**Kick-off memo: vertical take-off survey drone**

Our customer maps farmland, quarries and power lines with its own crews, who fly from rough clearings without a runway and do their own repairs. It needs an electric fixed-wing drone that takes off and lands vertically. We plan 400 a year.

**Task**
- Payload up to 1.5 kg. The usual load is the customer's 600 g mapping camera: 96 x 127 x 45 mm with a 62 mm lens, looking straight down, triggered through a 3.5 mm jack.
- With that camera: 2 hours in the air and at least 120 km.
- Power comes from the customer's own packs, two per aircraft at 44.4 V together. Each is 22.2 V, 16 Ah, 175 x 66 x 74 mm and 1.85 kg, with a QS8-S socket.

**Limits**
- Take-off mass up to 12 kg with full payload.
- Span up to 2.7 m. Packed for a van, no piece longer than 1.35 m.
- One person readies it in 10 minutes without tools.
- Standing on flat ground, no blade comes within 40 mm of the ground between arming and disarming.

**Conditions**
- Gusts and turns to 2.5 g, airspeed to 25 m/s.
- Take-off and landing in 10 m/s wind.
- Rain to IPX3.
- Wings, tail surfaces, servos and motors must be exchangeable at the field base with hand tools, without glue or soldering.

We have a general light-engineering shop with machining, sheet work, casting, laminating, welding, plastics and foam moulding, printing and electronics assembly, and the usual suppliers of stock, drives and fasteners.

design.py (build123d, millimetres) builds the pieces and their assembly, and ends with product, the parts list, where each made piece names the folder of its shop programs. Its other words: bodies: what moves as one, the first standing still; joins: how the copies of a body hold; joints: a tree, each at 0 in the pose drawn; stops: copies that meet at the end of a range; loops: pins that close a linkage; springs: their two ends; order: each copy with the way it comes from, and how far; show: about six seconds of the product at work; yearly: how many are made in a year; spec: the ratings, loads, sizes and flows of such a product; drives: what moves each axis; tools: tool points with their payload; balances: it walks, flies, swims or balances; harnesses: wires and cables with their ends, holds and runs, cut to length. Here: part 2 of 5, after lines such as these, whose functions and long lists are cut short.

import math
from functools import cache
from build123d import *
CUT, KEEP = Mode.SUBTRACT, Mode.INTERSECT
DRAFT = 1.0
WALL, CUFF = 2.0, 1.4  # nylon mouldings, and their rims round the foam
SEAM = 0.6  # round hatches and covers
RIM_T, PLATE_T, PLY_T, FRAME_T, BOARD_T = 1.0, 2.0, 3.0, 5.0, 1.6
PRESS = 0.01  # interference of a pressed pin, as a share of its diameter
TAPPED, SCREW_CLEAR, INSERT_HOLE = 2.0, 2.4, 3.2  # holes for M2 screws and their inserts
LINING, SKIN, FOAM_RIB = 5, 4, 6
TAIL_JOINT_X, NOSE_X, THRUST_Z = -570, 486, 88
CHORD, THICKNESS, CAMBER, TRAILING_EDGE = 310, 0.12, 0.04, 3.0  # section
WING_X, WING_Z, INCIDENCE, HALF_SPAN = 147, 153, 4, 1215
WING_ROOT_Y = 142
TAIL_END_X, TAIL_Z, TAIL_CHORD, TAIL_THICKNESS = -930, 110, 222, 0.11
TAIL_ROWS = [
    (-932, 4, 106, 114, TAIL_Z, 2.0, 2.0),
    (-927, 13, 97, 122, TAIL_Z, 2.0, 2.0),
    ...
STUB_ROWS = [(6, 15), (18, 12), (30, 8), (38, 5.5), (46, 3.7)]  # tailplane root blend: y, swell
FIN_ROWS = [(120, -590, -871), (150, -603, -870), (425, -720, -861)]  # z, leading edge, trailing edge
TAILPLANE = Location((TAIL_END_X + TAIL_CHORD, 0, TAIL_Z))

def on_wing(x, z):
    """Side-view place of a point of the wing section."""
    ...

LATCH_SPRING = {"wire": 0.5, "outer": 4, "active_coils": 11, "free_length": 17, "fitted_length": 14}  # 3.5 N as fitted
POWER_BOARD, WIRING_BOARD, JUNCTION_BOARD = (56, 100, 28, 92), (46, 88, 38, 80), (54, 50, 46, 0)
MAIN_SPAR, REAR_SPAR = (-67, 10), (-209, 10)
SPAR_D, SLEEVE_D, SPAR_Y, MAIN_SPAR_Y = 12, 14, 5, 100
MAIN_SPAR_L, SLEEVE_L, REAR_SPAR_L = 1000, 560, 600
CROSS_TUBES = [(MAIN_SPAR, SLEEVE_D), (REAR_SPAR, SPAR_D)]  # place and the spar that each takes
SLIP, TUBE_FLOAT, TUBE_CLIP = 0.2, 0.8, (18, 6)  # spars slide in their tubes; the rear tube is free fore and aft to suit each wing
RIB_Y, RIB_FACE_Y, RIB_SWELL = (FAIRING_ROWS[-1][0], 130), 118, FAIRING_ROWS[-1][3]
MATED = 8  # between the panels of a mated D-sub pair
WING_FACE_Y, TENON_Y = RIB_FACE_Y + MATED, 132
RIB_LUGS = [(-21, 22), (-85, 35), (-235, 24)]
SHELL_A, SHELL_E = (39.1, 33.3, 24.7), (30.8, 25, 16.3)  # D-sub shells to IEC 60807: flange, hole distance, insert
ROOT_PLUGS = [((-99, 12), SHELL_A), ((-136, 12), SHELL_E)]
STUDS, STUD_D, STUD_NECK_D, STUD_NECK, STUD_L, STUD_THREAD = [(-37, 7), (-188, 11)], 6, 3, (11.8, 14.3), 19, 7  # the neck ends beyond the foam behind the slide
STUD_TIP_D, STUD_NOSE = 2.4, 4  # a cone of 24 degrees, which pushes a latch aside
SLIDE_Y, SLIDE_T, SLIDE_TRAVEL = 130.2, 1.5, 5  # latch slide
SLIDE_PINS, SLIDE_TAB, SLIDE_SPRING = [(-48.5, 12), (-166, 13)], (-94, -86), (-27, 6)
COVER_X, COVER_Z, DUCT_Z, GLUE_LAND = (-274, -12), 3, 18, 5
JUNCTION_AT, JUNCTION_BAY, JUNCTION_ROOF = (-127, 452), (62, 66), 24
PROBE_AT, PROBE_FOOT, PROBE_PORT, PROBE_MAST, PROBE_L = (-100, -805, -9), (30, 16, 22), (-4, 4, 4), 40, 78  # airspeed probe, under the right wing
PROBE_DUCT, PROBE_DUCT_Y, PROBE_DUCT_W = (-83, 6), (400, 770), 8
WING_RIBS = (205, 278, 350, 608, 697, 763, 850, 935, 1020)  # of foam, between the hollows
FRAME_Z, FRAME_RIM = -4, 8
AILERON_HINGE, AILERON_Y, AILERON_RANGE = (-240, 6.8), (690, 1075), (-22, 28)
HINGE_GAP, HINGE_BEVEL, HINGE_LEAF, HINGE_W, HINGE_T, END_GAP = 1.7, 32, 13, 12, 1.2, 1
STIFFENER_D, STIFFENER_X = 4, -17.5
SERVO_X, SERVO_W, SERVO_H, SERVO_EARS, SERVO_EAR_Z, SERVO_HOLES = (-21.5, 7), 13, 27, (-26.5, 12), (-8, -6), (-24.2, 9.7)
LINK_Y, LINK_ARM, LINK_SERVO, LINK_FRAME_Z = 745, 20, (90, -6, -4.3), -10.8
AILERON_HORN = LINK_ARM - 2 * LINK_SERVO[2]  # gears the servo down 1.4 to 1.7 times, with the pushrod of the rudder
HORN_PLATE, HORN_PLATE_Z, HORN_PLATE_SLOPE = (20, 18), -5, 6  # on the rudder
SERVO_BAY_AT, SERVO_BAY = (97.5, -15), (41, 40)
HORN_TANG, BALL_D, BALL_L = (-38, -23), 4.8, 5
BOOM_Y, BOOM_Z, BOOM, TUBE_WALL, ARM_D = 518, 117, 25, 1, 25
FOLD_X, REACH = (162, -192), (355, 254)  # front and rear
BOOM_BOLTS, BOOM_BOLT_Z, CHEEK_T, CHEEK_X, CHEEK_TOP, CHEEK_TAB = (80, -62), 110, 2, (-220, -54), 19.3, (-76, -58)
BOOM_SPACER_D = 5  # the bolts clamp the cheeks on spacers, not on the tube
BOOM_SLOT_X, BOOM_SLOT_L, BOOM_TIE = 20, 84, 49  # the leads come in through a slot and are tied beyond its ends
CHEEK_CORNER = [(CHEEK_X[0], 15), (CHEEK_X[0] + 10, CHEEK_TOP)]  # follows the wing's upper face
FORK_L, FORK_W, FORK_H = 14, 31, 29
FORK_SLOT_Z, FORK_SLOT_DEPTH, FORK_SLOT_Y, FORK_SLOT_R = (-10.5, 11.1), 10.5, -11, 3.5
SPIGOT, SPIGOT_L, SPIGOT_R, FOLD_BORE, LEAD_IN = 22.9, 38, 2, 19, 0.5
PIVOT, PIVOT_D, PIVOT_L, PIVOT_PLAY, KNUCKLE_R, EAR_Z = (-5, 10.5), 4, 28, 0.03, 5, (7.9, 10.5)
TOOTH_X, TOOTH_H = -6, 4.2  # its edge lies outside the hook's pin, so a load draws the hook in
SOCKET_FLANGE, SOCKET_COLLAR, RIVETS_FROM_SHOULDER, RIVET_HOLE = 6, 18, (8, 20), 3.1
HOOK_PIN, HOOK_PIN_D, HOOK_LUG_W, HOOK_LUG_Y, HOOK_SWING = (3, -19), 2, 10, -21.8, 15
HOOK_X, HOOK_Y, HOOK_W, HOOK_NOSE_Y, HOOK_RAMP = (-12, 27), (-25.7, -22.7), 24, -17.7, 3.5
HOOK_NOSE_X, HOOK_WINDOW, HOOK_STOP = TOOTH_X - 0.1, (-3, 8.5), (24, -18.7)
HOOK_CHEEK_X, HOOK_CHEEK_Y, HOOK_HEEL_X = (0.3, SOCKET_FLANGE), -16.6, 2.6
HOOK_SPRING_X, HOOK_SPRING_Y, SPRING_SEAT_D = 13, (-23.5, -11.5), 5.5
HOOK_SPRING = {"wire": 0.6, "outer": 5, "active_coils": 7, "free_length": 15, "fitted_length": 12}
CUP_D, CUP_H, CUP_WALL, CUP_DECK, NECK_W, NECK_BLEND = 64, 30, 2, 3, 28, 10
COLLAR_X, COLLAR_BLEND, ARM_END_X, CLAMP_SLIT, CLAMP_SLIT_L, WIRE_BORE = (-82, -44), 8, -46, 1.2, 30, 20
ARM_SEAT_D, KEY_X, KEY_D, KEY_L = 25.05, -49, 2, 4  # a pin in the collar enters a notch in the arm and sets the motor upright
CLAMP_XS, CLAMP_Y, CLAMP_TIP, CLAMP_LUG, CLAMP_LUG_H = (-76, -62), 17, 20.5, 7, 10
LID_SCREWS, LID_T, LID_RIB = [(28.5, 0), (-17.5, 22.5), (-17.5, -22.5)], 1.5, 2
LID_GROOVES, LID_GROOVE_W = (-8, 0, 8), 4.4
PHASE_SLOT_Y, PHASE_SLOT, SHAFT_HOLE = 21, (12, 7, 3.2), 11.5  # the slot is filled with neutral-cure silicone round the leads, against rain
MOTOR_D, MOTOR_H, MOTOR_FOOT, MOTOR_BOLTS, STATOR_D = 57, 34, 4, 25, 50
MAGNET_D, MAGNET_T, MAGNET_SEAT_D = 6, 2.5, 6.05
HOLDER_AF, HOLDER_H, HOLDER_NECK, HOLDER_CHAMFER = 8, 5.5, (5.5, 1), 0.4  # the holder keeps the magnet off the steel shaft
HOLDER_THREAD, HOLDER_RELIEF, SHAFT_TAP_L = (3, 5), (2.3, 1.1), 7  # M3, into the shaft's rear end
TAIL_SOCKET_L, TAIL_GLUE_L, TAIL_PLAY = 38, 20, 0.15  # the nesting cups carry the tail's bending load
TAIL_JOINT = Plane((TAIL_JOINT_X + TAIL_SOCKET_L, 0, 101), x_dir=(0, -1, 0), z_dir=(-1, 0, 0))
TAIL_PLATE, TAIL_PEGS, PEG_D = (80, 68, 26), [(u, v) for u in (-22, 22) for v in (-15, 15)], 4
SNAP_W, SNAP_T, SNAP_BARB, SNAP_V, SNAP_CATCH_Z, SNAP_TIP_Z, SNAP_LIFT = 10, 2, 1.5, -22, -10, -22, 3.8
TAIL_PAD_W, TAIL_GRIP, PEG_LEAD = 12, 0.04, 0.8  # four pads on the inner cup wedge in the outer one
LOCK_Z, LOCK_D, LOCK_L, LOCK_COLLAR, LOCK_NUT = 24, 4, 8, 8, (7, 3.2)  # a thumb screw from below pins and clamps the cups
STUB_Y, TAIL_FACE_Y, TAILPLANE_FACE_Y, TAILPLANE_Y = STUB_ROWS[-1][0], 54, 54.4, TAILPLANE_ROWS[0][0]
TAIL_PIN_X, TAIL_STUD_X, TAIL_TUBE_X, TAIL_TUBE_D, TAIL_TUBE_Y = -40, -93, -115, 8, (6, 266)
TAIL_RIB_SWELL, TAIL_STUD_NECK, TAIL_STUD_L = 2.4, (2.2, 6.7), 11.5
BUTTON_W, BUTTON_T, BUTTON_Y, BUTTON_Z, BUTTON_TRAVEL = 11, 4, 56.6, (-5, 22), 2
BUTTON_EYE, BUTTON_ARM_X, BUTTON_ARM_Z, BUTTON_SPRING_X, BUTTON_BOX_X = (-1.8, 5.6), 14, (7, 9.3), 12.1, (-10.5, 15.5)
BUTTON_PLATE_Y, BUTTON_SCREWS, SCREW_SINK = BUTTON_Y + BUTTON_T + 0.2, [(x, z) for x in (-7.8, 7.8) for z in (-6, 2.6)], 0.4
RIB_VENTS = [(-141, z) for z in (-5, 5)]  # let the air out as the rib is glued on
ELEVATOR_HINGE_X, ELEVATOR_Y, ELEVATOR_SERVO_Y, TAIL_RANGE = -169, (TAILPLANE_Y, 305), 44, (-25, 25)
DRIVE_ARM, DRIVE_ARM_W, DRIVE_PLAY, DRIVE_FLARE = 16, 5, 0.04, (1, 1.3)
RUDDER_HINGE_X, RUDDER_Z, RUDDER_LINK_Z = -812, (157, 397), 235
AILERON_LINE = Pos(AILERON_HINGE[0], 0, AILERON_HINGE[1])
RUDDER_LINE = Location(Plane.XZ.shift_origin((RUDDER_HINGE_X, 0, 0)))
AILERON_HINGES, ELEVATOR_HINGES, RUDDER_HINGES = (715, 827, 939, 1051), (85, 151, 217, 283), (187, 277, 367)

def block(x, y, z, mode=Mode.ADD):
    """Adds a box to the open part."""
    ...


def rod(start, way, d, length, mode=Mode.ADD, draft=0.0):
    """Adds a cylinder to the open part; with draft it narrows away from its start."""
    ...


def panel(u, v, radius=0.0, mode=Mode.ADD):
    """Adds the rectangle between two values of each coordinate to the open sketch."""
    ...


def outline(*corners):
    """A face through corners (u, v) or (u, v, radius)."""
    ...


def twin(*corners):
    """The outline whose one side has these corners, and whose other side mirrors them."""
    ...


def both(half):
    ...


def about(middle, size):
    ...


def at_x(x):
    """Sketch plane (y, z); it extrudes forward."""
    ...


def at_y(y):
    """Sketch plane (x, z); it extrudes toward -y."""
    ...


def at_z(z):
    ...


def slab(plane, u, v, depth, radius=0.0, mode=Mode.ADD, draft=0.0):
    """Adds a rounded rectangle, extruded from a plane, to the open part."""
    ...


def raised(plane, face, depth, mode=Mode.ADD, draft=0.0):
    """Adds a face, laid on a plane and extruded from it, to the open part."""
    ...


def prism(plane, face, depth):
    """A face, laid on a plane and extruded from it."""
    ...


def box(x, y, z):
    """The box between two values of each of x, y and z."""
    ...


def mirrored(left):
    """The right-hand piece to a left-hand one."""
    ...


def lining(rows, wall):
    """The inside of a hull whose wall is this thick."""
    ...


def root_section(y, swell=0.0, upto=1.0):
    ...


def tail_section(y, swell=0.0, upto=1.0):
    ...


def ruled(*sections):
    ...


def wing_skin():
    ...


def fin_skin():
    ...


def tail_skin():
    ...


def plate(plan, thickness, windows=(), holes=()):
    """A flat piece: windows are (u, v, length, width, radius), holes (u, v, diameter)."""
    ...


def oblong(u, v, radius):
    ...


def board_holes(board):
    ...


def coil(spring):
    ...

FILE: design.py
def holder_profile():
    """(radius, z) from the thread's tip round to the floor of the magnet's seat; z = 0 is the shoulder."""
    (d, length), (relief_d, relief_l), (neck_d, neck_l), c = HOLDER_THREAD, HOLDER_RELIEF, HOLDER_NECK, HOLDER_CHAMFER
    flat, corner = HOLDER_AF / 2 - 0.1, 0.6 * HOLDER_AF
    stud = [(d / 2 - c, -length), (d / 2, c - length), (d / 2, -relief_l), (relief_d / 2, -relief_l), (relief_d / 2, 0)]
    head = [(neck_d / 2, 0), (neck_d / 2, neck_l), (corner, neck_l), (corner, HOLDER_H - c), (flat, HOLDER_H)]
    return [*stud, *head, (MAGNET_SEAT_D / 2, HOLDER_H), (MAGNET_SEAT_D / 2, HOLDER_H - MAGNET_T)]


def make_magnet_holder():
    """A non-magnetic hexagon screw whose head holds the encoder's magnet; its neck bears on the shaft and clears the bearing."""
    with BuildPart() as part:
        with BuildSketch(Plane.XZ):
            add(outline((0, -HOLDER_THREAD[1]), *holder_profile(), (0, HOLDER_H - MAGNET_T)))
        revolve(axis=Axis.Z)
        hexagon(-HOLDER_THREAD[1], HOLDER_AF, HOLDER_THREAD[1] + HOLDER_H, KEEP)
    return part.part


def connector_seat(place, shell):
    """Adds a D-sub's cut-out and screw bosses to the open part; the panel's face is z = 0 of place."""
    _, holes, insert = shell
    with Locations(place):
        for u in both(holes / 2):
            rod((u, 0, -WALL), (0, 0, -1), 6.2, 7, draft=DRAFT)
            rod((u, 0, 0), (0, 0, -1), 2.4, WALL + 7, CUT, 0.6)
        block(about(0, insert + 3.2), both(5.5), (-WALL, 0), CUT)
        add(Solid.extrude_taper(at_z(-WALL) * oblong(about(0, insert + 3.2), both(5.5), 0.5), (0, 0, -7), -DRAFT), mode=CUT)


def facing(x, y, z, way=1):
    """A place whose z points along +y or -y."""
    return Location(Plane((x, y, z), x_dir=(1, 0, 0), z_dir=(0, way, 0)))


def lug_pins():
    return [Solid.make_cone(1.3, 1.2, 3, Plane((x, RIB_Y[1] - 4, z + 0.5), z_dir=(0, 0, -1))) for x, z in RIB_LUGS]


@cache
def make_body_rib_left():
    """Caps the fuselage's wing stub; the wing's own rib nests in its outer rim."""
    (inner, outer), web = RIB_Y, RIB_FACE_Y - WALL
    with BuildPart() as part:
        add(ruled(root_section(inner, RIB_SWELL), root_section(web, RIB_SWELL + 0.15), root_section(outer, RIB_SWELL - 0.1)))
        for x, z in RIB_LUGS:
            for depth in (web - outer + 1, 2.5):
                slab(at_y(web), about(x, 6), (z - 6, z), depth, 1, draft=DRAFT)
        add(ruled(root_section(RIB_FACE_Y, 0.1), root_section(outer, 0.3)), mode=CUT)
        slab(at_y(RIB_FACE_Y), about(-CHORD, 3), both(1.7), RIB_FACE_Y - outer, mode=CUT, draft=-DRAFT)  # open at the trailing edge
        add(ruled(root_section(web, 0, 0.993), root_section(inner, 0.15, 0.994)), mode=CUT)
        for ((x, z), spar), free in zip(CROSS_TUBES, (0, TUBE_FLOAT)):
            d = spar + 2 * TUBE_WALL
            rod((x, RIB_FACE_Y, z), (0, 1, 0), d + 3.6, MATED, draft=DRAFT)  # the wing seats on these bosses
            with BuildSketch(at_y(WING_FACE_Y)), Locations((x, z)):
                if free:
                    SlotOverall(d + 0.3 + free, d + 0.3)
                else:
                    Circle((d + 0.3) / 2)
            extrude(amount=MATED + WALL, taper=0.6, mode=CUT)
        for x, z in STUDS:
            rod((x, web, z), (0, 1, 0), 3.2, WALL, CUT)
        for (x, z), shell in ROOT_PLUGS:
            connector_seat(facing(x, RIB_FACE_Y, z), shell)
        add(lug_pins(), mode=CUT)
    return part.part


def make_body_rib_right():
    return mirrored(make_body_rib_left())


def stud_profile(neck, length):
    """(radius, z) from the thread's tip to the nose; z = 0 is the shoulder."""
    r = STUD_D / 2
    thread = [(1.1, -STUD_THREAD), (1.5, 0.4 - STUD_THREAD), (1.5, -1.1), (1.15, -1.1), (1.15, 0)]
    return [*thread, (r, 0), (r, neck[0]), (STUD_NECK_D / 2, neck[0]), (STUD_NECK_D / 2, neck[1]), (r, neck[1]), (r, length - STUD_NOSE), (STUD_TIP_D / 2, length)]


def latch_stud(neck, length):
    with BuildPart() as part:
        with BuildSketch(Plane.XZ):
            add(outline((0, -STUD_THREAD), *stud_profile(neck, length), (0, length)))
        revolve(axis=Axis.Z)
    return part.part


def make_wing_stud():
    return latch_stud(STUD_NECK, STUD_L)


def make_tail_stud():
    return latch_stud(TAIL_STUD_NECK, TAIL_STUD_L)


def tail_taper(z, inset):
    """The taper that both cups of the tail joint share, between two values of z and inset from the socket's outside."""
    width, height, radius = TAIL_PLATE
    step = inset + (TAIL_SOCKET_L - z[1]) * math.tan(math.radians(DRAFT))
    with BuildPart() as part:
        slab(at_z(z[1]), both(width / 2 - step), both(height / 2 - step), z[0] - z[1], radius - step, draft=DRAFT)
    return part.part


def tail_socket_room():
    return tail_taper((0, TAIL_SOCKET_L), WALL)


def tail_plug_room():
    return tail_taper((MATED + WALL, TAIL_SOCKET_L + TAIL_GLUE_L), WALL + TAIL_PLAY + CUFF)


def tail_windows(z):
    """Cuts the windows in a cup's web; the servos' plugs are drawn out through the upper one."""
    for u, v, length, width in ((0, 17.5, 30, 17), *((u, 0, 9, 14) for u in both(27))):
        slab(at_z(z), about(u, length), about(v, width), WALL, 4, CUT)


def tail_lock_place(inset):
    """Where the thumb screw's axis meets the cups' floor, inset from the socket's outside; z points out."""
    slope = math.tan(math.radians(DRAFT))
    return Plane((0, inset + (TAIL_SOCKET_L - LOCK_Z) * slope - TAIL_PLATE[1] / 2, LOCK_Z + inset * slope), x_dir=(1, 0, 0), z_dir=(0, -1, -slope)).location


def tail_lock_hole(inset, wall):
    start = tail_lock_place(inset - 0.1).position
    return Solid.make_cone(LOCK_D / 2 + 0.2, LOCK_D / 2 + 0.15, wall + 0.2, Plane(start, z_dir=(0, 1, 0)))


SOCKET_FLOOR, PLUG_FLOOR = (0, WALL), (WALL - TAIL_GRIP, TAIL_GRIP + TAIL_PLAY + CUFF)  # inset and thickness


def make_tail_socket():
    width, roof = about(0, SNAP_W + 1 + 2 * WALL), SNAP_V + SNAP_T + SNAP_LIFT
    with BuildPart() as part:
        # the barb catches behind the floor of this duct, and the pressed hook stops on its roof
        slab(at_z(-WALL), width, (SNAP_V - WALL, roof + 3), SNAP_TIP_Z + WALL, draft=0.6)
        slab(at_z(SNAP_CATCH_Z), both(SNAP_W), (SNAP_V - 5, roof + 0.2), SNAP_TIP_Z, mode=CUT, draft=-0.6)
        add(tail_taper((-WALL, TAIL_SOCKET_L), 0))
        add(tail_socket_room(), mode=CUT)
        slab(Plane.XY, about(0, SNAP_W + 1), (SNAP_V, roof), SNAP_CATCH_Z, mode=CUT, draft=-0.6)
        tail_windows(-WALL)
        for u, v in TAIL_PEGS:
            rod((u, v, 0), (0, 0, 1), PEG_D + 4, MATED, draft=DRAFT)
            rod((u, v, MATED), (0, 0, -1), PEG_D + 0.5, MATED + WALL, CUT, 0.6)
            rod((u, v, MATED), (0, 0, -1), PEG_D + 0.5 + 2 * PEG_LEAD, 2 * PEG_LEAD, CUT, 45)
        connector_seat(Pos(), SHELL_E)
        add(tail_lock_hole(*SOCKET_FLOOR), mode=CUT)
    return part.part


def tail_snap_window():
    """Lets the mould's steel reach the barb."""
    catch, back = SNAP_CATCH_Z - 0.25, MATED + WALL
    return prism(at_x(-SNAP_W / 2), outline((SNAP_V, catch), (SNAP_V - 2.5, catch), (SNAP_V - 3, back), (SNAP_V + 0.2, back)), SNAP_W)


def make_tail_plug():
    v, catch, barb = SNAP_V, SNAP_CATCH_Z - 0.25, SNAP_V - SNAP_BARB
    underside = [(v, MATED), (v, catch), (barb, catch), (barb, catch - 0.8), (v + 0.1, catch - 6), (v + 0.4, SNAP_TIP_Z)]
    mouth, nut_floor = TAIL_SOCKET_L + TAIL_GLUE_L, tail_lock_place(sum(PLUG_FLOOR)).position.Y
    with BuildPart() as cup:
        add(tail_taper((MATED, mouth), WALL + TAIL_PLAY))
        chamfer(cup.edges().group_by(Axis.Z)[0], PEG_LEAD)
    with BuildPart() as pads:
        block(about(0, TAIL_PAD_W), about(0, TAIL_PLATE[1]), (0, mouth + 1))
        block(about(0, TAIL_PLATE[0]), about(0, TAIL_PAD_W), (0, mouth + 1))
        add(tail_taper((MATED + WALL, mouth), WALL - TAIL_GRIP), mode=KEEP)
    with BuildPart() as peg:
        rod((0, 0, MATED), (0, 0, -1), PEG_D, MATED, draft=DRAFT)
        chamfer(peg.edges().group_by(Axis.Z)[0], PEG_LEAD)
    with BuildPart() as part:
        raised(at_x(-SNAP_W / 2), outline(*underside, (v + SNAP_T, SNAP_TIP_Z), (v + SNAP_T + 0.4, MATED)), SNAP_W)
        slab(at_z(MATED), about(0, SNAP_W - 0.4), about(v, 10), SNAP_TIP_Z - MATED, mode=KEEP, draft=DRAFT)
        add([cup.part, pads.part])
        add(tail_plug_room(), mode=CUT)
        tail_windows(MATED)
        with Locations(*TAIL_PEGS):  # they lead the connector in
            add(peg.part)
        for u in both((LOCK_NUT[0] + CUFF) / 2):  # these ribs keep the thumb screw's nut from turning
            slab(at_z(MATED + WALL), about(u, CUFF), (nut_floor - 0.8, nut_floor + 3), LOCK_Z - MATED + 2, draft=0.6)
        add(tail_lock_hole(*PLUG_FLOOR), mode=CUT)
        connector_seat(Pos(0, 0, MATED) * Rot(Y=180), SHELL_E)
        add(tail_snap_window(), mode=CUT)
    return part.part


# ---------------------------------------------------------------- hinged surfaces and their linkages


def hinge_slots(line, stations, way):
    """Slots for the hinges' leaves, ahead of the line (way = 1) or behind it."""
    return [line * box((0, way * (HINGE_LEAF + 0.3)), about(y, HINGE_W + 0.4), about(0, HINGE_T)) for y in stations]


def surface_cutout(line, span):
    return line * box((HINGE_GAP, -120), (span[0] - END_GAP, span[1] + END_GAP), both(40))


def surface_wedge(line, span):
    """All that a control surface may fill: its nose is bevelled both ways."""
    back = -HINGE_GAP - 30 * math.tan(math.radians(HINGE_BEVEL))
    return line * prism(at_y(span[1]), twin((-HINGE_GAP, 2), (back, 32), (-120, 32)), span[1] - span[0])


def stiffener_room(line, span, z=0.0):
    return line * Solid.make_cylinder(STIFFENER_D / 2, span[1] - span[0], Plane((STIFFENER_X, span[0], z), z_dir=(0, 1, 0)))


def horn_slot(link):
    return link * box(HORN_TANG, about(0, PLATE_T), (-20, -1))


def servo_pocket(link):
    """A flat-lying servo's bed and the start of its lead's way."""
    x, y, z = LINK_SERVO
    depth = (-30, z + SERVO_W / 2)
    with BuildPart() as part, Locations(link):
        block((x - SERVO_X[1], x - SERVO_X[0]), (y - SERVO_H, y), depth)
        block((x - SERVO_EARS[1] - 0.2, x - SERVO_EARS[0] + 0.2), (y + SERVO_EAR_Z[0] - 0.5, y + SERVO_EAR_Z[1] + 0.5), depth)
        block(about(x, 13), (y, 5), depth)
        frame_x, frame_y = SERVO_BAY_AT[0] + SERVO_BAY[0] / 2 + FRAME_RIM, SERVO_BAY_AT[1] - SERVO_BAY[1] / 2 - FRAME_RIM
        add(prism(at_z(depth[1]), outline((x - SERVO_X[0], frame_y), (frame_x, frame_y, 4), (frame_x, y - 15), (x - SERVO_X[0], y - 15)), depth[0] - depth[1]))
    return part.part


def servo_frame_recess(link):
    (x, y), (length, width) = SERVO_BAY_AT, SERVO_BAY
    return link * prism(at_z(LINK_FRAME_Z + FRAME_T), oblong(about(x, length + 2 * FRAME_RIM), about(y, width + 2 * FRAME_RIM), 4), -20)


def frame_screws(bay):
    return [(u, v) for u in both((bay[0] + FRAME_RIM) / 2 - 0.5) for v in both((bay[1] + FRAME_RIM) / 2 - 0.5)]


def frame_plan(bay):
    return oblong(both(bay[0] / 2 + FRAME_RIM), both(bay[1] / 2 + FRAME_RIM), 4)


def make_servo_frame():
    return plate(frame_plan(SERVO_BAY), FRAME_T, [(0, 0, *SERVO_BAY, 3)], [(*at, TAPPED) for at in frame_screws(SERVO_BAY)])


def make_servo_cover():
    slot = (LINK_SERVO[0] - SERVO_BAY_AT[0], -SERVO_BAY_AT[1], 24, 4, 1)
    return plate(frame_plan(SERVO_BAY), RIM_T, [slot], [(*at, SCREW_CLEAR) for at in frame_screws(SERVO_BAY)])


def horn(arm):
    rear, front = HORN_TANG
    plan = outline((rear, -1), (front, -1), (front, -10.5, 2), (4, 3.5 - arm, 3), (4, -arm - 4, 3), (-10, -arm - 4, 8), (rear, -11, 3))
    return plate(plan, PLATE_T, holes=[(0, -arm, 2.1)])


def make_horn():
    return horn(LINK_ARM)


def make_aileron_horn():
    return horn(AILERON_HORN)


HORN_PLATE_PLACE = Pos(sum(HORN_TANG) / 2, 0, HORN_PLATE_Z) * Rot(Y=180 + HORN_PLATE_SLOPE)


def horn_plate_plan():
    return oblong(about(0, HORN_PLATE[0]), about(0, HORN_PLATE[1]), 1.5)


def make_horn_plate():
    return plate(horn_plate_plan(), RIM_T, [(0, 0, HORN_TANG[1] - HORN_TANG[0] + 0.8, PLATE_T + 0.3, 0.3)])


def servo_angle(arm, throw):
    """How far a servo turns to swing a horn of this length by throw."""
    dx, dz = LINK_SERVO[0] - arm * math.sin(math.radians(throw)), LINK_SERVO[2] + arm * math.cos(math.radians(throw))
    span = math.hypot(dx, dz)
    return round(math.degrees(math.atan2(dz, dx) + math.asin((PUSHROD_L**2 - span**2 - LINK_ARM**2) / (2 * LINK_ARM * span))), 1)


# ---------------------------------------------------------------- wing

AILERON_LINK = AILERON_LINE * Pos(0, LINK_Y, 0)
AILERON_TUBE_Z = -1.6
BOOM_POCKET_Y = about(BOOM_Y, BOOM + 2 * CHEEK_T)


def inner_cover_plan(inset=0):
    (rear, front), start, end = (COVER_X[0] + inset, COVER_X[1] - inset), WING_ROOT_Y + 3 + inset, BOOM_POCKET_Y[0] - inset
    into_rib = [] if inset else [(CHEEK_X[0], start), (CHEEK_X[0], TENON_Y - 1), (CHEEK_X[1], TENON_Y - 1), (CHEEK_X[1], start)]
    return outline((rear, start), *into_rib, (front, start), (front, end), (rear, end))


def outer_cover_plan(inset=0):
    """Reaches past the main spar's end, and leaves the aileron and the servo's bay out."""
    (rear, front), start, end = (COVER_X[0] + inset, COVER_X[1] - inset), BOOM_POCKET_Y[1] + inset, MAIN_SPAR_Y + MAIN_SPAR_L + 6 - inset
    near, far = about(LINK_Y + SERVO_BAY_AT[1], SERVO_BAY[1] + 2 * FRAME_RIM + 8 + 2 * inset)
    hinges_x, servo_x, aileron_y = CHEEK_X[0] + inset, -106 + inset, AILERON_Y[0] - 8 - inset
    round_servo = [(hinges_x, far), (servo_x, far), (servo_x, near), (hinges_x, near), (hinges_x, aileron_y), (rear, aileron_y)]
    return outline((rear, start), (front, start), (front - 24, end), (hinges_x, end), *round_servo)


def inner_cover_room():
    return prism(at_z(COVER_Z), inner_cover_plan(), -23)


def outer_cover_room():
    return prism(at_z(COVER_Z), outer_cover_plan(), -23)


@cache
def wing_bays():
    """The hollows between ribs and spar beds, partly in the wing and partly in its covers."""
    with BuildPart() as part:
        with BuildSketch(at_z(-20)):
            add([inner_cover_plan(GLUE_LAND), outer_cover_plan(GLUE_LAND)])
            panel(about(MAIN_SPAR[0], SLEEVE_D + 2 * SKIN), (0, HALF_SPAN), mode=CUT)
            panel(about(REAR_SPAR[0], SPAR_D + 2 * SKIN), (0, SPAR_Y + REAR_SPAR_L), mode=CUT)
            panel((REAR_SPAR[0] + 40, MAIN_SPAR[0]), (JUNCTION_AT[1] - JUNCTION_BAY[1] / 2 - FRAME_RIM - GLUE_LAND, BOOM_Y), mode=CUT)
            for y in WING_RIBS:
                panel((-CHORD, 0), about(y, FOAM_RIB), mode=CUT)
        extrude(amount=60)
        for z in both(SKIN):
            add(Pos(0, 0, z) * wing_skin(), mode=KEEP)
    return part.part

@cache
def wing_rooms():
    """Spar channels, wire ducts and bays, all open toward the underside."""
    bay_x, bay_y = JUNCTION_AT
    start = TENON_Y - 1
    with BuildPart() as part:
        add([inner_cover_room(), outer_cover_room()])
        add(Pos(*JUNCTION_AT) * prism(at_z(FRAME_Z + FRAME_T), frame_plan(JUNCTION_BAY), 5), mode=CUT)  # seat of the frame
        add(wing_bays())
        raised(at_y(BOOM_POCKET_Y[1]), outline((CHEEK_X[0], -20), *CHEEK_CORNER, (CHEEK_X[1], CHEEK_TOP), (CHEEK_X[1], -20)), BOOM + 2 * CHEEK_T)
        for y in both(BOOM / 2 + CHEEK_T - 2):
            block(CHEEK_TAB, about(BOOM_Y + y, 4), (0, 40))
        for (x, z), d, end in ((MAIN_SPAR, SLEEVE_D, SPAR_Y + SLEEVE_L), (MAIN_SPAR, SPAR_D, MAIN_SPAR_Y + MAIN_SPAR_L), (REAR_SPAR, SPAR_D, SPAR_Y + REAR_SPAR_L)):
            with BuildSketch(at_y(end + 1)), Locations((x, z - 5)):
                SlotCenterToCenter(10, d + 0.1, rotation=90)
            extrude(amount=end + 1 - start)
        block((-156, MAIN_SPAR[0]), (start, 180), (0, DUCT_Z + 1))  # behind the connectors
        block((-146, -92), (180, bay_y), (0, DUCT_Z))
        slab(at_z(0), about(bay_x, JUNCTION_BAY[0]), about(bay_y, JUNCTION_BAY[1]), JUNCTION_ROOF, 3)
        block(about(bay_x, 52), (bay_y, BOOM_Y), (0, DUCT_Z))
        block((-130, -113), (BOOM_Y, LINK_Y - 40), (0, 11))  # servo lead
        block(about(PROBE_DUCT[0], PROBE_DUCT_W), PROBE_DUCT_Y, (0, PROBE_DUCT[1] + PROBE_DUCT_W / 2))  # airspeed probe's lead
        for x, z in STUDS:
            block(about(x, 9), (start, RIB_FACE_Y + STUD_L + 2), (-20, z + 4.5))
        add([servo_pocket(AILERON_LINK), servo_frame_recess(AILERON_LINK)])
    return part.part


@cache
def wing_outside():
    y = BOOM_POCKET_Y[0]
    with BuildPart() as seam:  # across the upper face, at the boom
        block((4 - CHORD, 1), about(y, 2 * SEAM), (0, 40))
        add(ruled(root_section(y - 1, -SEAM), root_section(y + 1, -SEAM)), mode=CUT)
    with BuildPart() as part:
        add(wing_skin())
        add(seam.part, mode=CUT)
        add(ruled(root_section(TENON_Y, -CUFF - 0.2, 0.82), root_section(WING_ROOT_Y, -CUFF, 0.82)))  # tenon in the root rib
        block((SLIDE_SPRING[0] - 1, 0), (TENON_Y, TENON_Y + 2), both(30), CUT)  # room for the latch spring
        add(surface_cutout(AILERON_LINE, AILERON_Y), mode=CUT)
    return part.part


@cache
def make_wing_left():
    with BuildPart() as part:
        add(wing_outside())
        add(wing_rooms(), mode=CUT)
        add(hinge_slots(AILERON_LINE, AILERON_HINGES, 1), mode=CUT)
    return part.part


def make_wing_right():
    return mirrored(make_wing_left())


@cache
def inner_cover_outside():
    with BuildPart() as part:
        add(wing_skin())
        add(inner_cover_room(), mode=KEEP)
        add(Pos(*JUNCTION_AT) * prism(at_z(10), frame_plan(JUNCTION_BAY), -30), mode=CUT)
    return part.part


@cache
def outer_cover_outside():
    with BuildPart() as part:
        add(wing_skin())
        add(outer_cover_room(), mode=KEEP)
    return part.part


def spar_cover(outside):
    with BuildPart() as part:
        add(outside)
        add(wing_bays(), mode=CUT)
    return part.part


@cache
def make_inner_cover_left():
    return spar_cover(inner_cover_outside())


def make_inner_cover_right():
    return mirrored(make_inner_cover_left())


@cache
def make_outer_cover_left():
    return spar_cover(outer_cover_outside())


def probe_window():
    return Pos(*PROBE_AT) * box(about(0, PROBE_FOOT[0] + 0.1), about(0, PROBE_FOOT[1] + 0.1), (0, PROBE_FOOT[2] / 2))


def make_outer_cover_right():
    with BuildPart() as part:
        add(mirrored(make_outer_cover_left()))
        add(probe_window(), mode=CUT)
    return part.part


@cache
def make_aileron_left():
    with BuildPart() as part:
        add(wing_skin())
        add(surface_wedge(AILERON_LINE, AILERON_Y), mode=KEEP)
        add(hinge_slots(AILERON_LINE, AILERON_HINGES, -1), mode=CUT)
        add([horn_slot(AILERON_LINK), stiffener_room(AILERON_LINE, AILERON_Y, AILERON_TUBE_Z)], mode=CUT)
    return part.part


def make_aileron_right():
    return mirrored(make_aileron_left())


@cache
def make_wing_rib_left():
    back = WING_FACE_Y + WALL
    spring_x, spring_z = SLIDE_SPRING[0] + LATCH_SPRING["fitted_length"], SLIDE_SPRING[1]
    with BuildPart() as part:
        add(ruled(root_section(WING_FACE_Y), root_section(WING_ROOT_Y, -0.2)))
        add(ruled(root_section(back, -CUFF - 0.2, 0.981), root_section(WING_ROOT_Y, -CUFF, 0.982)), mode=CUT)
        for (x, z), spar in CROSS_TUBES:
            rod((x, WING_FACE_Y, z), (0, 1, 0), spar + 0.1, WALL, CUT)
        for x, z in STUDS:
            rod((x, back, z), (0, 1, 0), STUD_D + 3.4, SLIDE_Y - back - 0.1, draft=DRAFT)
            rod((x, SLIDE_Y, z), (0, -1, 0), STUD_D + 0.4, 5, CUT, DRAFT)
        for x, z in SLIDE_PINS:
            rod((x, back, z), (0, 1, 0), 4.2, SLIDE_Y - back - 0.1, draft=DRAFT)
            rod((x, back, z), (0, 1, 0), 2.8, TENON_Y - back, draft=0.6)
        slab(at_y(back), (spring_x, spring_x + WALL), about(spring_z, 5), -5.5, draft=DRAFT)  # spring seat
        for (x, z), shell in ROOT_PLUGS:
            connector_seat(facing(x, WING_FACE_Y, z, -1), shell)
        rear, front = SLIDE_TAB[0] - 0.3, SLIDE_TAB[1] + SLIDE_TRAVEL + 0.3  # notch for the slide's thumb tab
        raised(at_z(25), outline((rear, SLIDE_Y - 0.2), (front, SLIDE_Y - 0.2), (front + 0.3, WING_ROOT_Y), (rear - 0.3, WING_ROOT_Y)), 10, CUT)
    return part.part


def make_wing_rib_right():
    return mirrored(make_wing_rib_left())


def make_latch_slide():
    """Two flared forks that the spring pushes aft into the studs' grooves; the studs' noses, or a thumb, push them forward."""

    def fork(x, z):
        return [(x - 1.2, z + 4.5), (x + 1.7, z + 1.2, 2), (x + 1.7, z - 1.2, 2), (x - 0.4, z - 3.6)]

    (front, front_z), (rear, rear_z), (nose, spring_z) = *STUDS, SLIDE_SPRING
    tang = [(nose, spring_z - 1.2), (nose + 2, spring_z - 1.2), (nose + 2, spring_z + 1.2), (nose, spring_z + 1.2)]
    tab = [(SLIDE_TAB[1], 23), (SLIDE_TAB[1], 37, 2), (SLIDE_TAB[0], 37, 2), (SLIDE_TAB[0], 23)]
    head = [(-58, 18.5, 1), (-58, 8, 1), (-45, 8, 1), (-45, front_z + 4.5), *fork(front, front_z), (front - 0.4, 2), (nose, 2), *tang, (nose, 14, 2), (-45, 20), (-58, 23)]
    heel = [(rear - 1.2, 23, 2), *fork(rear, rear_z), (rear - 0.4, 6), (-161, 6, 2), (-161, 18.5, 1)]
    return plate(outline(*head, *tab, *heel), SLIDE_T, [(x - SLIDE_TRAVEL / 2, z, SLIDE_TRAVEL + 2.8, 3.2, 1.3) for x, z in SLIDE_PINS])


def make_junction_plate():
    plan = oblong(about(0, JUNCTION_BAY[0] - 1), both(12), 3)
    return plate(plan, PLY_T, holes=[(*at, INSERT_HOLE) for at in board_holes(JUNCTION_BOARD)])


def make_junction_frame():
    return plate(frame_plan(JUNCTION_BAY), FRAME_T, [(0, 0, *JUNCTION_BAY, 3)], [(*at, TAPPED) for at in frame_screws(JUNCTION_BAY)])


def make_junction_cover():
    return plate(frame_plan(JUNCTION_BAY), RIM_T, holes=[(*at, SCREW_CLEAR) for at in frame_screws(JUNCTION_BAY)])


def make_boom_cheek():
    """Hangs the boom from both spars; its tab comes up to the wing's upper face."""
    (rear, front), foot, beam = CHEEK_X, BOOM_Z - BOOM / 2, BOOM_Z + 6
    top = [(rear, 0), *CHEEK_CORNER, (CHEEK_TAB[0], CHEEK_TOP), (CHEEK_TAB[0], 28.5), (CHEEK_TAB[1], 26.5), (CHEEK_TAB[1], CHEEK_TOP), (front, CHEEK_TOP), (front, 0)]
    first, second = BOOM_BOLTS
    legs = [(first + 10, foot, 4), (first - 10, foot, 4), (first - 22, beam, 6), (second + 22, beam, 6), (second + 10, foot, 4), (second - 8, foot, 4)]
    windows = [(*on_wing(JUNCTION_AT[0], 6), 56, 17, 4), (*on_wing(-180, 5), 30, 17, 4)]
    holes = [*((*on_wing(*spar), d + 0.1) for spar, d in CROSS_TUBES), *((x, BOOM_BOLT_Z, 3.2) for x in BOOM_BOLTS), (*on_wing(*PROBE_DUCT), PROBE_DUCT_W)]
    return plate(outline(*(on_wing(*corner) for corner in top), *legs), CHEEK_T, windows, holes)


# ---------------------------------------------------------------- booms, folds and motor mounts


def make_boom():
    ends = FOLD_X[1] + FORK_L, FOLD_X[0] - FORK_L
    with BuildPart() as part:
        with BuildSketch(at_x(ends[0])):
            RectangleRounded(BOOM, BOOM, 2)
            RectangleRounded(BOOM - 2 * TUBE_WALL, BOOM - 2 * TUBE_WALL, 1, mode=CUT)
        extrude(amount=ends[1] - ends[0])
        slab(at_z(0), about(BOOM_SLOT_X, BOOM_SLOT_L), both(8), BOOM, 7, CUT)
        with BuildSketch(), Locations((BOOM_SLOT_X, 0)), GridLocations(2 * BOOM_TIE, 8, 2, 2):
            SlotOverall(6, 2.5)
        extrude(amount=BOOM, mode=CUT)
        for step in RIVETS_FROM_SHOULDER:
            for x in (ends[0] + step, ends[1] - step):
                rod((x, -BOOM, 0), (0, 1, 0), RIVET_HOLE, 2 * BOOM, CUT)
        for x in BOOM_BOLTS:
            rod((x, -BOOM, BOOM_BOLT_Z - BOOM_Z), (0, 1, 0), BOOM_SPACER_D + 0.1, 2 * BOOM, CUT)
    return part.part


def make_arm(reach):
    with BuildPart() as part:
        with BuildSketch(at_x(SOCKET_COLLAR)):
            Circle(ARM_D / 2)
            Circle(ARM_D / 2 - TUBE_WALL, mode=CUT)
        extrude(amount=reach + ARM_END_X - SOCKET_COLLAR)
        block((reach + KEY_X - KEY_D, reach), about(0, KEY_D + 0.05), both(ARM_D), CUT)
        for step in RIVETS_FROM_SHOULDER:
            rod((SOCKET_COLLAR + step, 0, -ARM_D), (0, 0, 1), RIVET_HOLE, 2 * ARM_D, CUT)
    return part.part


def make_fold_fork():
    side = FORK_W / 2
    tooth = [(TOOTH_X, -side), (TOOTH_X, -side - TOOTH_H), (-TOOTH_H, -side - TOOTH_H), (0, -side)]
    with BuildPart() as part:
        raised(at_z(-FORK_H / 2), outline((-FORK_L, -side), *tooth, (0, side, KNUCKLE_R), (-FORK_L, side)), FORK_H)
        slab(at_x(-FORK_L), about(0, SPIGOT), about(0, SPIGOT), -SPIGOT_L, SPIGOT_R)
        chamfer(part.edges().group_by(Axis.X)[0], LEAD_IN)
        slab(at_x(0), (FORK_SLOT_Y, FORK_W), FORK_SLOT_Z, -FORK_SLOT_DEPTH, FORK_SLOT_R, CUT)
        rod((0, 0, 0), (-1, 0, 0), FOLD_BORE, FORK_L + SPIGOT_L, CUT)
        rod((*PIVOT, -FORK_H), (0, 0, 1), PIVOT_D * (1 - PRESS), 2 * FORK_H, CUT)
        for step in RIVETS_FROM_SHOULDER:
            rod((-FORK_L - step, -BOOM, 0), (0, 1, 0), RIVET_HOLE, 2 * BOOM, CUT)
    return part.part


def make_fold_socket():
    side, back = FORK_W / 2, PIVOT[0] - KNUCKLE_R
    with BuildPart() as part:
        block((0, SOCKET_FLANGE), both(side), about(0, FORK_H))
        block((0, SOCKET_FLANGE), (HOOK_LUG_Y, -side), about(0, HOOK_LUG_W))
        rod((0, 0, 0), (1, 0, 0), ARM_D, SOCKET_COLLAR)
        rod((SOCKET_COLLAR, 0, 0), (1, 0, 0), SPIGOT, SPIGOT_L)
        chamfer(part.edges().group_by(Axis.X)[-1], LEAD_IN)
        with BuildSketch(at_z(EAR_Z[0]), at_z(-EAR_Z[1])):
            with Locations(PIVOT):
                Circle(KNUCKLE_R)
            panel((back + KNUCKLE_R, 0), about(PIVOT[1], 2 * KNUCKLE_R))
        extrude(amount=EAR_Z[1] - EAR_Z[0])
        rod((0, 0, 0), (1, 0, 0), FOLD_BORE, SOCKET_COLLAR + SPIGOT_L, CUT)
        rod((*PIVOT, -FORK_H), (0, 0, 1), PIVOT_D + PIVOT_PLAY, 2 * FORK_H, CUT)
        rod((*HOOK_PIN, -FORK_H), (0, 0, 1), HOOK_PIN_D * (1 - PRESS), 2 * FORK_H, CUT)
        rod((HOOK_SPRING_X, HOOK_SPRING_Y[1], 0), (0, -1, 0), SPRING_SEAT_D, 3, CUT)
        for step in RIVETS_FROM_SHOULDER:
            rod((SOCKET_COLLAR + step, 0, -ARM_D), (0, 0, 1), RIVET_HOLE, 2 * ARM_D, CUT)
    return part.part


def hook_plan():
    return twin((HOOK_X[0], HOOK_W / 2, 2), (12, HOOK_W / 2, 10), (HOOK_X[1], 6, 2))


def hook_window():
    return oblong(HOOK_WINDOW, about(0, HOOK_LUG_W + 0.3), 2.2)


def make_fold_hook():
    (nose, thumb), (back, face), width = HOOK_X, HOOK_Y, about(0, HOOK_W)
    with BuildPart() as part:
        block(HOOK_X, HOOK_Y, width)
        block((nose, HOOK_NOSE_X), (face, HOOK_NOSE_Y), width)
        chamfer(part.edges().filter_by(Axis.Z).group_by(Axis.Y)[-1].sort_by(Axis.X)[0], HOOK_RAMP)
        block(HOOK_CHEEK_X, (face, HOOK_CHEEK_Y), width)
        block((HOOK_CHEEK_X[0], HOOK_HEEL_X), (face, -FORK_W / 2), width)  # the cheeks' heels rest on the socket
        block((HOOK_STOP[0], thumb), (face, HOOK_STOP[1]), width)  # pressed, the thumb end stops on the arm
        raised(at_y(0), hook_plan(), -back, KEEP)
        raised(at_y(0), hook_window(), -back, CUT)
        rod((HOOK_SPRING_X, HOOK_SPRING_Y[0], 0), (0, 1, 0), SPRING_SEAT_D, 3, CUT)
        rod((*HOOK_PIN, width[0]), (0, 0, 1), HOOK_PIN_D + 0.1, HOOK_W, CUT)
    return part.part


def make_hook_spring():
    return coil(HOOK_SPRING)


def cup_plan(neck_x):
    with BuildSketch() as sketch:
        Circle(CUP_D / 2)
        panel((neck_x, 0), about(0, NECK_W))
        fillet(sketch.vertices().filter_by_position(Axis.X, -CUP_D / 2, -CUP_D / 4), NECK_BLEND)
    return sketch.face()


def cup_pocket():
    """The controller's pocket, with bosses for the cover's screws."""
    wall = CUP_D / 2 - CUP_WALL
    with BuildSketch() as sketch:
        Circle(wall)
        with Locations(*LID_SCREWS):
            Circle(3.2, mode=CUT)
        fillet(sketch.vertices().filter_by(lambda v: math.hypot(v.X, v.Y) > wall - 0.1), 3.5)
    return sketch.face()


def make_motor_mount():
    (end, neck), top = COLLAR_X, CUP_H / 2
    lugs = [(x, y) for x in CLAMP_XS for y in both(CLAMP_Y)]
    with BuildPart() as part:
        with BuildSketch(at_x(end)) as collar:
            Circle(top)
            Rectangle(CUP_D, CLAMP_LUG_H)
            fillet(collar.vertices().filter_by_position(Axis.X, -top, top), COLLAR_BLEND)
            Rectangle(NECK_W, CUP_D, mode=KEEP)
        extrude(amount=neck - end)
        raised(at_z(-top), cup_plan(neck), CUP_H)
        with BuildSketch(at_z(-CLAMP_LUG_H / 2)) as ears:
            panel(COLLAR_X, about(0, NECK_W))
            with Locations(*((x, 0) for x in CLAMP_XS)):
                SlotOverall(2 * CLAMP_TIP, CLAMP_LUG, rotation=90)
            fillet(ears.vertices().filter_by(lambda v: end + 1 < v.X < neck - 1 and abs(v.Y) < NECK_W / 2 + 1), 2)
        extrude(amount=CLAMP_LUG_H)
        raised(at_z(-top), cup_pocket(), CUP_H - CUP_DECK, CUT)
        rod((end, 0, 0), (1, 0, 0), ARM_SEAT_D, ARM_END_X - end, CUT)
        rod((end, 0, 0), (1, 0, 0), ARM_SEAT_D + 2 * LEAD_IN, 2 * LEAD_IN, CUT, 45)
        rod((KEY_X, 0, 0), (0, 0, -1), KEY_D * (1 - PRESS), CUP_H, CUT)
        rod((end, 0, 0), (1, 0, 0), WIRE_BORE, -end - 25, CUT)
        block((end, end + CLAMP_SLIT_L), both(CUP_D), about(0, CLAMP_SLIT), CUT)
        for x, y in lugs:
            rod((x, y, 0), (0, 0, 1), 2.7, CLAMP_LUG_H, CUT)
            rod((x, y, 0), (0, 0, -1), 2.5, CLAMP_LUG_H, CUT)  # M2.5
        for x, y in LID_SCREWS:
            rod((x, y, -top), (0, 0, 1), 2.5, 6, CUT)  # M2.5
            rod((x, y, -top), (0, 0, 1), 2.05, 8, CUT)
        # motor deck
        with Locations(Pos(0, 0, top - CUP_DECK) * Rot(X=180)), PolarLocations(MOTOR_BOLTS / 2, 4, 45):
            CounterSinkHole(1.7, 3.4, CUP_DECK, 90)
        rod((0, 0, 0), (0, 0, 1), SHAFT_HOLE, CUP_H, CUT)
        slab(at_z(0), about(0, PHASE_SLOT[0]), about(PHASE_SLOT_Y, PHASE_SLOT[1]), CUP_H, PHASE_SLOT[2], CUT)
    return part.part


def teardrop():
    return twin((COLLAR_X[1] + 2, 6, 4), (-2, 19, 40), (23, 14, 10))


def make_mount_cover():
    """Closes the cup from below, with cooling ribs on a teardrop."""
    with BuildPart() as part:
        with BuildSketch(at_z(-LID_T)):
            add(teardrop())
            for y in LID_GROOVES:
                panel(both(CUP_D), about(y, LID_GROOVE_W), mode=CUT)
        extrude(amount=-LID_RIB)
        raised(at_z(-LID_T), cup_plan(COLLAR_X[1]), LID_T)
        for x, y in LID_SCREWS:
            rod((x, y, 0), (0, 0, -1), 2.7, LID_T, CUT)
    return part.part


# ---------------------------------------------------------------- tail

RUDDER_LINK = RUDDER_LINE * Pos(0, RUDDER_LINK_Z, 0)  # drawn for the left side; the linkage is its mirror image


@cache
def tail_outside(servo):
    """A solid half of cone and fin, drawn on the left; servo: with the recess for the rudder servo's frame."""
    with BuildPart() as part:
        add(tail_skin())
        split(bisect_by=Plane.XZ, keep=Keep.BOTTOM)
        add(TAILPLANE * ruled(tail_section(STUB_Y, 1.8, 0.6), tail_section(TAIL_FACE_Y - WALL, 0.9, 0.6)))  # tenon in the root rib
        with Locations(TAILPLANE):
            rod((TAIL_PIN_X, TAIL_FACE_Y, 0), (0, -1, 0), PEG_D + 3, 14, CUT)
            rod((TAIL_STUD_X, TAIL_FACE_Y, 0), (0, -1, 0), 10, 9, CUT)
        add(surface_cutout(RUDDER_LINE, RUDDER_Z), mode=CUT)
        if servo:
            add(servo_frame_recess(RUDDER_LINK), mode=CUT)
    return part.part


def fin_bays():
    bay_x, bay_z = RUDDER_HINGE_X + SERVO_BAY_AT[0], RUDDER_LINK_Z + SERVO_BAY_AT[1]
    (foot, foot_x, _), (top, top_x, _), rear = FIN_ROWS[1], FIN_ROWS[2], RUDDER_HINGE_X + HINGE_LEAF + GLUE_LAND
    with BuildPart() as part:
        with BuildSketch(at_y(20)):
            add(outline((rear, foot), (foot_x - 16, foot), (top_x - 13, top - 6), (rear, top - 6)))
            panel(about(bay_x, SERVO_BAY[0] + 2 * (FRAME_RIM + SKIN)), about(bay_z, SERVO_BAY[1] + 2 * (FRAME_RIM + SKIN)), mode=CUT)
            for z in (bay_z, 325):
                panel((rear, 0), about(z, FOAM_RIB), mode=CUT)
        extrude(amount=21)
        add(Pos(0, -SKIN) * fin_skin(), mode=KEEP)
    return part.part


@cache
def tail_rooms(servo):
    plug_end, lead_x = TAIL_SOCKET_L + TAIL_GLUE_L, RUDDER_HINGE_X + LINK_SERVO[0] + 30
    rear, front = servo_well_x()
    with BuildPart() as part:
        add(lining(TAIL_ROWS[2:], LINING))
        block((TAIL_END_X + 28, TAIL_JOINT_X - TAIL_GLUE_L - FOAM_RIB), (-1, TAIL_FACE_Y), (0, 200), KEEP)
        add(TAIL_JOINT * tail_taper((MATED, plug_end), WALL + TAIL_PLAY))
        add(TAIL_JOINT * tail_taper((MATED, plug_end + FOAM_RIB + 1), 8))
        add(fin_bays())
        block(about(lead_x, 11), both(5), (TAIL_Z, RUDDER_LINK_Z - 30))
        add(servo_pocket(RUDDER_LINK) if servo else servo_pocket(RUDDER_LINK).mirror(Plane.XZ))
        with Locations(TAILPLANE):
            block((rear - 0.2, front + 0.2), (-1, TAIL_FACE_Y), about(0, SERVO_W + 0.2))
            block((rear - 2.6, front + 2.6), (-1, TAIL_FACE_Y), both(3.3))
            block((front, front + 14), (-1, 26), both(5))  # servo lead
            rod((TAIL_TUBE_X, 0, 0), (0, 1, 0), TAIL_TUBE_D + 2 * TUBE_WALL + 0.1, TAIL_FACE_Y)
    return part.part


def tail_half(servo):
    with BuildPart() as part:
        add(tail_outside(servo))
        add(tail_rooms(servo), mode=CUT)
        add(hinge_slots(RUDDER_LINE, RUDDER_HINGES, 1), mode=CUT)
    return part.part


def make_tail_left():
    return tail_half(False)


def make_tail_right():
    return mirrored(tail_half(True))


def make_rudder():
    foot, tail = RUDDER_Z[0], FIN_ROWS[1][2]
    with BuildPart() as part:
        add(fin_skin())
        add(surface_wedge(RUDDER_LINE, RUDDER_Z), mode=KEEP)
        raised(at_y(20), outline((tail - 1, foot - 1), (tail + 16, foot - 1), (tail - 1, foot + 22)), 40, CUT)
        add(hinge_slots(RUDDER_LINE, RUDDER_HINGES, -1), mode=CUT)
        add([horn_slot(RUDDER_LINK).mirror(Plane.XZ), stiffener_room(RUDDER_LINE, RUDDER_Z)], mode=CUT)
        add((RUDDER_LINK * HORN_PLATE_PLACE * prism(Plane.XY, horn_plate_plan(), 5)).mirror(Plane.XZ), mode=CUT)
    return part.part


def servo_well_x():
    return ELEVATOR_HINGE_X - SERVO_EARS[1] - 0.2, ELEVATOR_HINGE_X - SERVO_EARS[0] + 0.2


def servo_well():
    """The way in for an elevator servo, from the ledges under its ears out through the rib's face."""
    ledge = ELEVATOR_SERVO_Y + SERVO_EAR_Z[0]
    with BuildPart() as part:
        slab(at_y(ledge), servo_well_x(), about(0, SERVO_W + 0.2), ledge - TAIL_FACE_Y, 1, draft=-0.6)
    return part.part


def tail_root_rib_outside():
    return ruled(tail_section(STUB_Y, STUB_ROWS[-1][1]), tail_section(TAIL_FACE_Y, TAIL_RIB_SWELL))


def tail_root_rib_room():
    return ruled(tail_section(STUB_Y, 1.9, 0.991), tail_section(TAIL_FACE_Y - WALL, 1, 0.99))


def make_tail_root_rib():
    """On the tail cone, either side; the elevator servo is screwed into it from outside."""
    web, ledge, (rear, front) = TAIL_FACE_Y - WALL, ELEVATOR_SERVO_Y + SERVO_EAR_Z[0], servo_well_x()
    with BuildPart() as part:
        add(tail_root_rib_outside())
        add(tail_root_rib_room(), mode=CUT)
        for x, d in ((TAIL_STUD_X, 3.2), (TAIL_TUBE_X, TAIL_TUBE_D + 0.2), (TAIL_PIN_X, PEG_D + 0.25)):
            rod((x, web, 0), (0, 1, 0), d, WALL, CUT)
        for post in ((rear - 2.5, ELEVATOR_HINGE_X - SERVO_X[1] - 0.1), (ELEVATOR_HINGE_X - SERVO_X[0] + 0.1, front + 2.5)):
            slab(at_y(web), post, both(3.2), web - ledge + 8, draft=0.6)
        add(servo_well(), mode=CUT)
        for x in (ELEVATOR_HINGE_X - hole for hole in SERVO_HOLES):
            rod((x, ledge - 8, 0), (0, 1, 0), 1.8, 8, CUT, 0.6)
    return part.part


def tailplane_cap():
    """The root cap of tailplane and elevator, before it is parted at the hinge."""
    with BuildPart() as part:
        add(ruled(tail_section(TAILPLANE_FACE_Y, 0.15), tail_section(TAILPLANE_Y)))
        add(ruled(tail_section(TAILPLANE_FACE_Y + WALL, -CUFF - 0.1, 0.974), tail_section(TAILPLANE_Y, -CUFF, 0.975)), mode=CUT)
    return part.part


def button_room():
    """The button's guide and, beside it, the spring's channel; its ends stop the button."""
    side, floor, (channel, far) = BUTTON_W / 2 + 0.2, BUTTON_Z[0] - BUTTON_TRAVEL, about(BUTTON_SPRING_X, LATCH_SPRING["outer"] + 0.4)
    rail, roof = BUTTON_ARM_Z[0] - BUTTON_TRAVEL - 0.3, BUTTON_ARM_Z[1]
    return outline((-side, floor), (side, floor), (side, rail), (channel, rail), (channel, floor), (far, floor), (far, roof), (side, roof), (side, 15), (-side, 15))


def button_screw_seats():
    with BuildPart() as part:
        for x, z in BUTTON_SCREWS:
            rod((TAIL_STUD_X + x, TAILPLANE_FACE_Y, z), (0, 1, 0), 4.6, SCREW_SINK)
            rod((TAIL_STUD_X + x, TAILPLANE_FACE_Y + SCREW_SINK, z), (0, 1, 0), 4.5, 1.15, draft=45)
    return part.solids()


@cache
def make_tailplane_rib_left():
    face, back = TAILPLANE_FACE_Y, TAILPLANE_FACE_Y + WALL
    behind_web = at_y(back).shift_origin((TAIL_STUD_X, back, 0))
    with BuildPart() as part:
        add(tailplane_cap())
        raised(at_z(-20), outline((ELEVATOR_HINGE_X + 4, face - 1), (ELEVATOR_HINGE_X + 4.2, TAILPLANE_Y + 1), (-240, TAILPLANE_Y + 1), (-240, face - 1)), 40, CUT)
        rod((TAIL_PIN_X, face, 0), (0, -1, 0), PEG_D, 12, draft=DRAFT)
        rod((TAIL_TUBE_X, face, 0), (0, 1, 0), TAIL_TUBE_D + 0.1, WALL, CUT)
        slab(behind_web, BUTTON_BOX_X, (-8.5, 11.4), -BUTTON_T - 0.4, draft=DRAFT)
        raised(behind_web, button_room(), back - TAILPLANE_Y, CUT, -0.6)
        slab(behind_web, about(0, STUD_D + 0.4), about(0, STUD_D + 0.4), WALL, mode=CUT)
        for x, z in BUTTON_SCREWS:
            rod((TAIL_STUD_X + x, BUTTON_PLATE_Y, z), (0, -1, 0), SCREW_CLEAR, BUTTON_PLATE_Y - face, CUT, DRAFT)
        add(button_screw_seats(), mode=CUT)
        for x, z in RIB_VENTS:
            rod((x, back, z), (0, -1, 0), 1.8, WALL, CUT, DRAFT)
    return part.part


def make_tailplane_rib_right():
    return mirrored(make_tailplane_rib_left())


def make_tail_button():
    """The spring lifts its eye into the stud's groove; the stud's nose, or a thumb, pushes it down."""
    side, (foot, top), (under, over) = BUTTON_W / 2, BUTTON_Z, BUTTON_ARM_Z
    plan = outline((-side, foot, 0.5), (side, foot, 0.5), (side, under), (BUTTON_ARM_X, under), (BUTTON_ARM_X, over), (side, over), (side, top, 4), (-side, top, 4))
    return plate(plan, BUTTON_T, [(0, sum(BUTTON_EYE) / 2, STUD_D + 0.8, BUTTON_EYE[1] - BUTTON_EYE[0], 3.2)])

def make_button_plate():
    """Shuts button and spring in, and takes the thrust of the stud's nose."""
    return plate(oblong(BUTTON_BOX_X, both(9.2), 2), PLATE_T, holes=[(0, 0, STUD_D + 1), *((*at, TAPPED) for at in BUTTON_SCREWS)])


def drive_slot_mouth():
    side, (flare, depth), face = (DRIVE_ARM_W + DRIVE_PLAY) / 2, DRIVE_FLARE, TAILPLANE_FACE_Y
    plan = twin((face, side + flare), (face + depth, side))
    return prism(at_x(ELEVATOR_HINGE_X), plan, -DRIVE_ARM - 0.3)
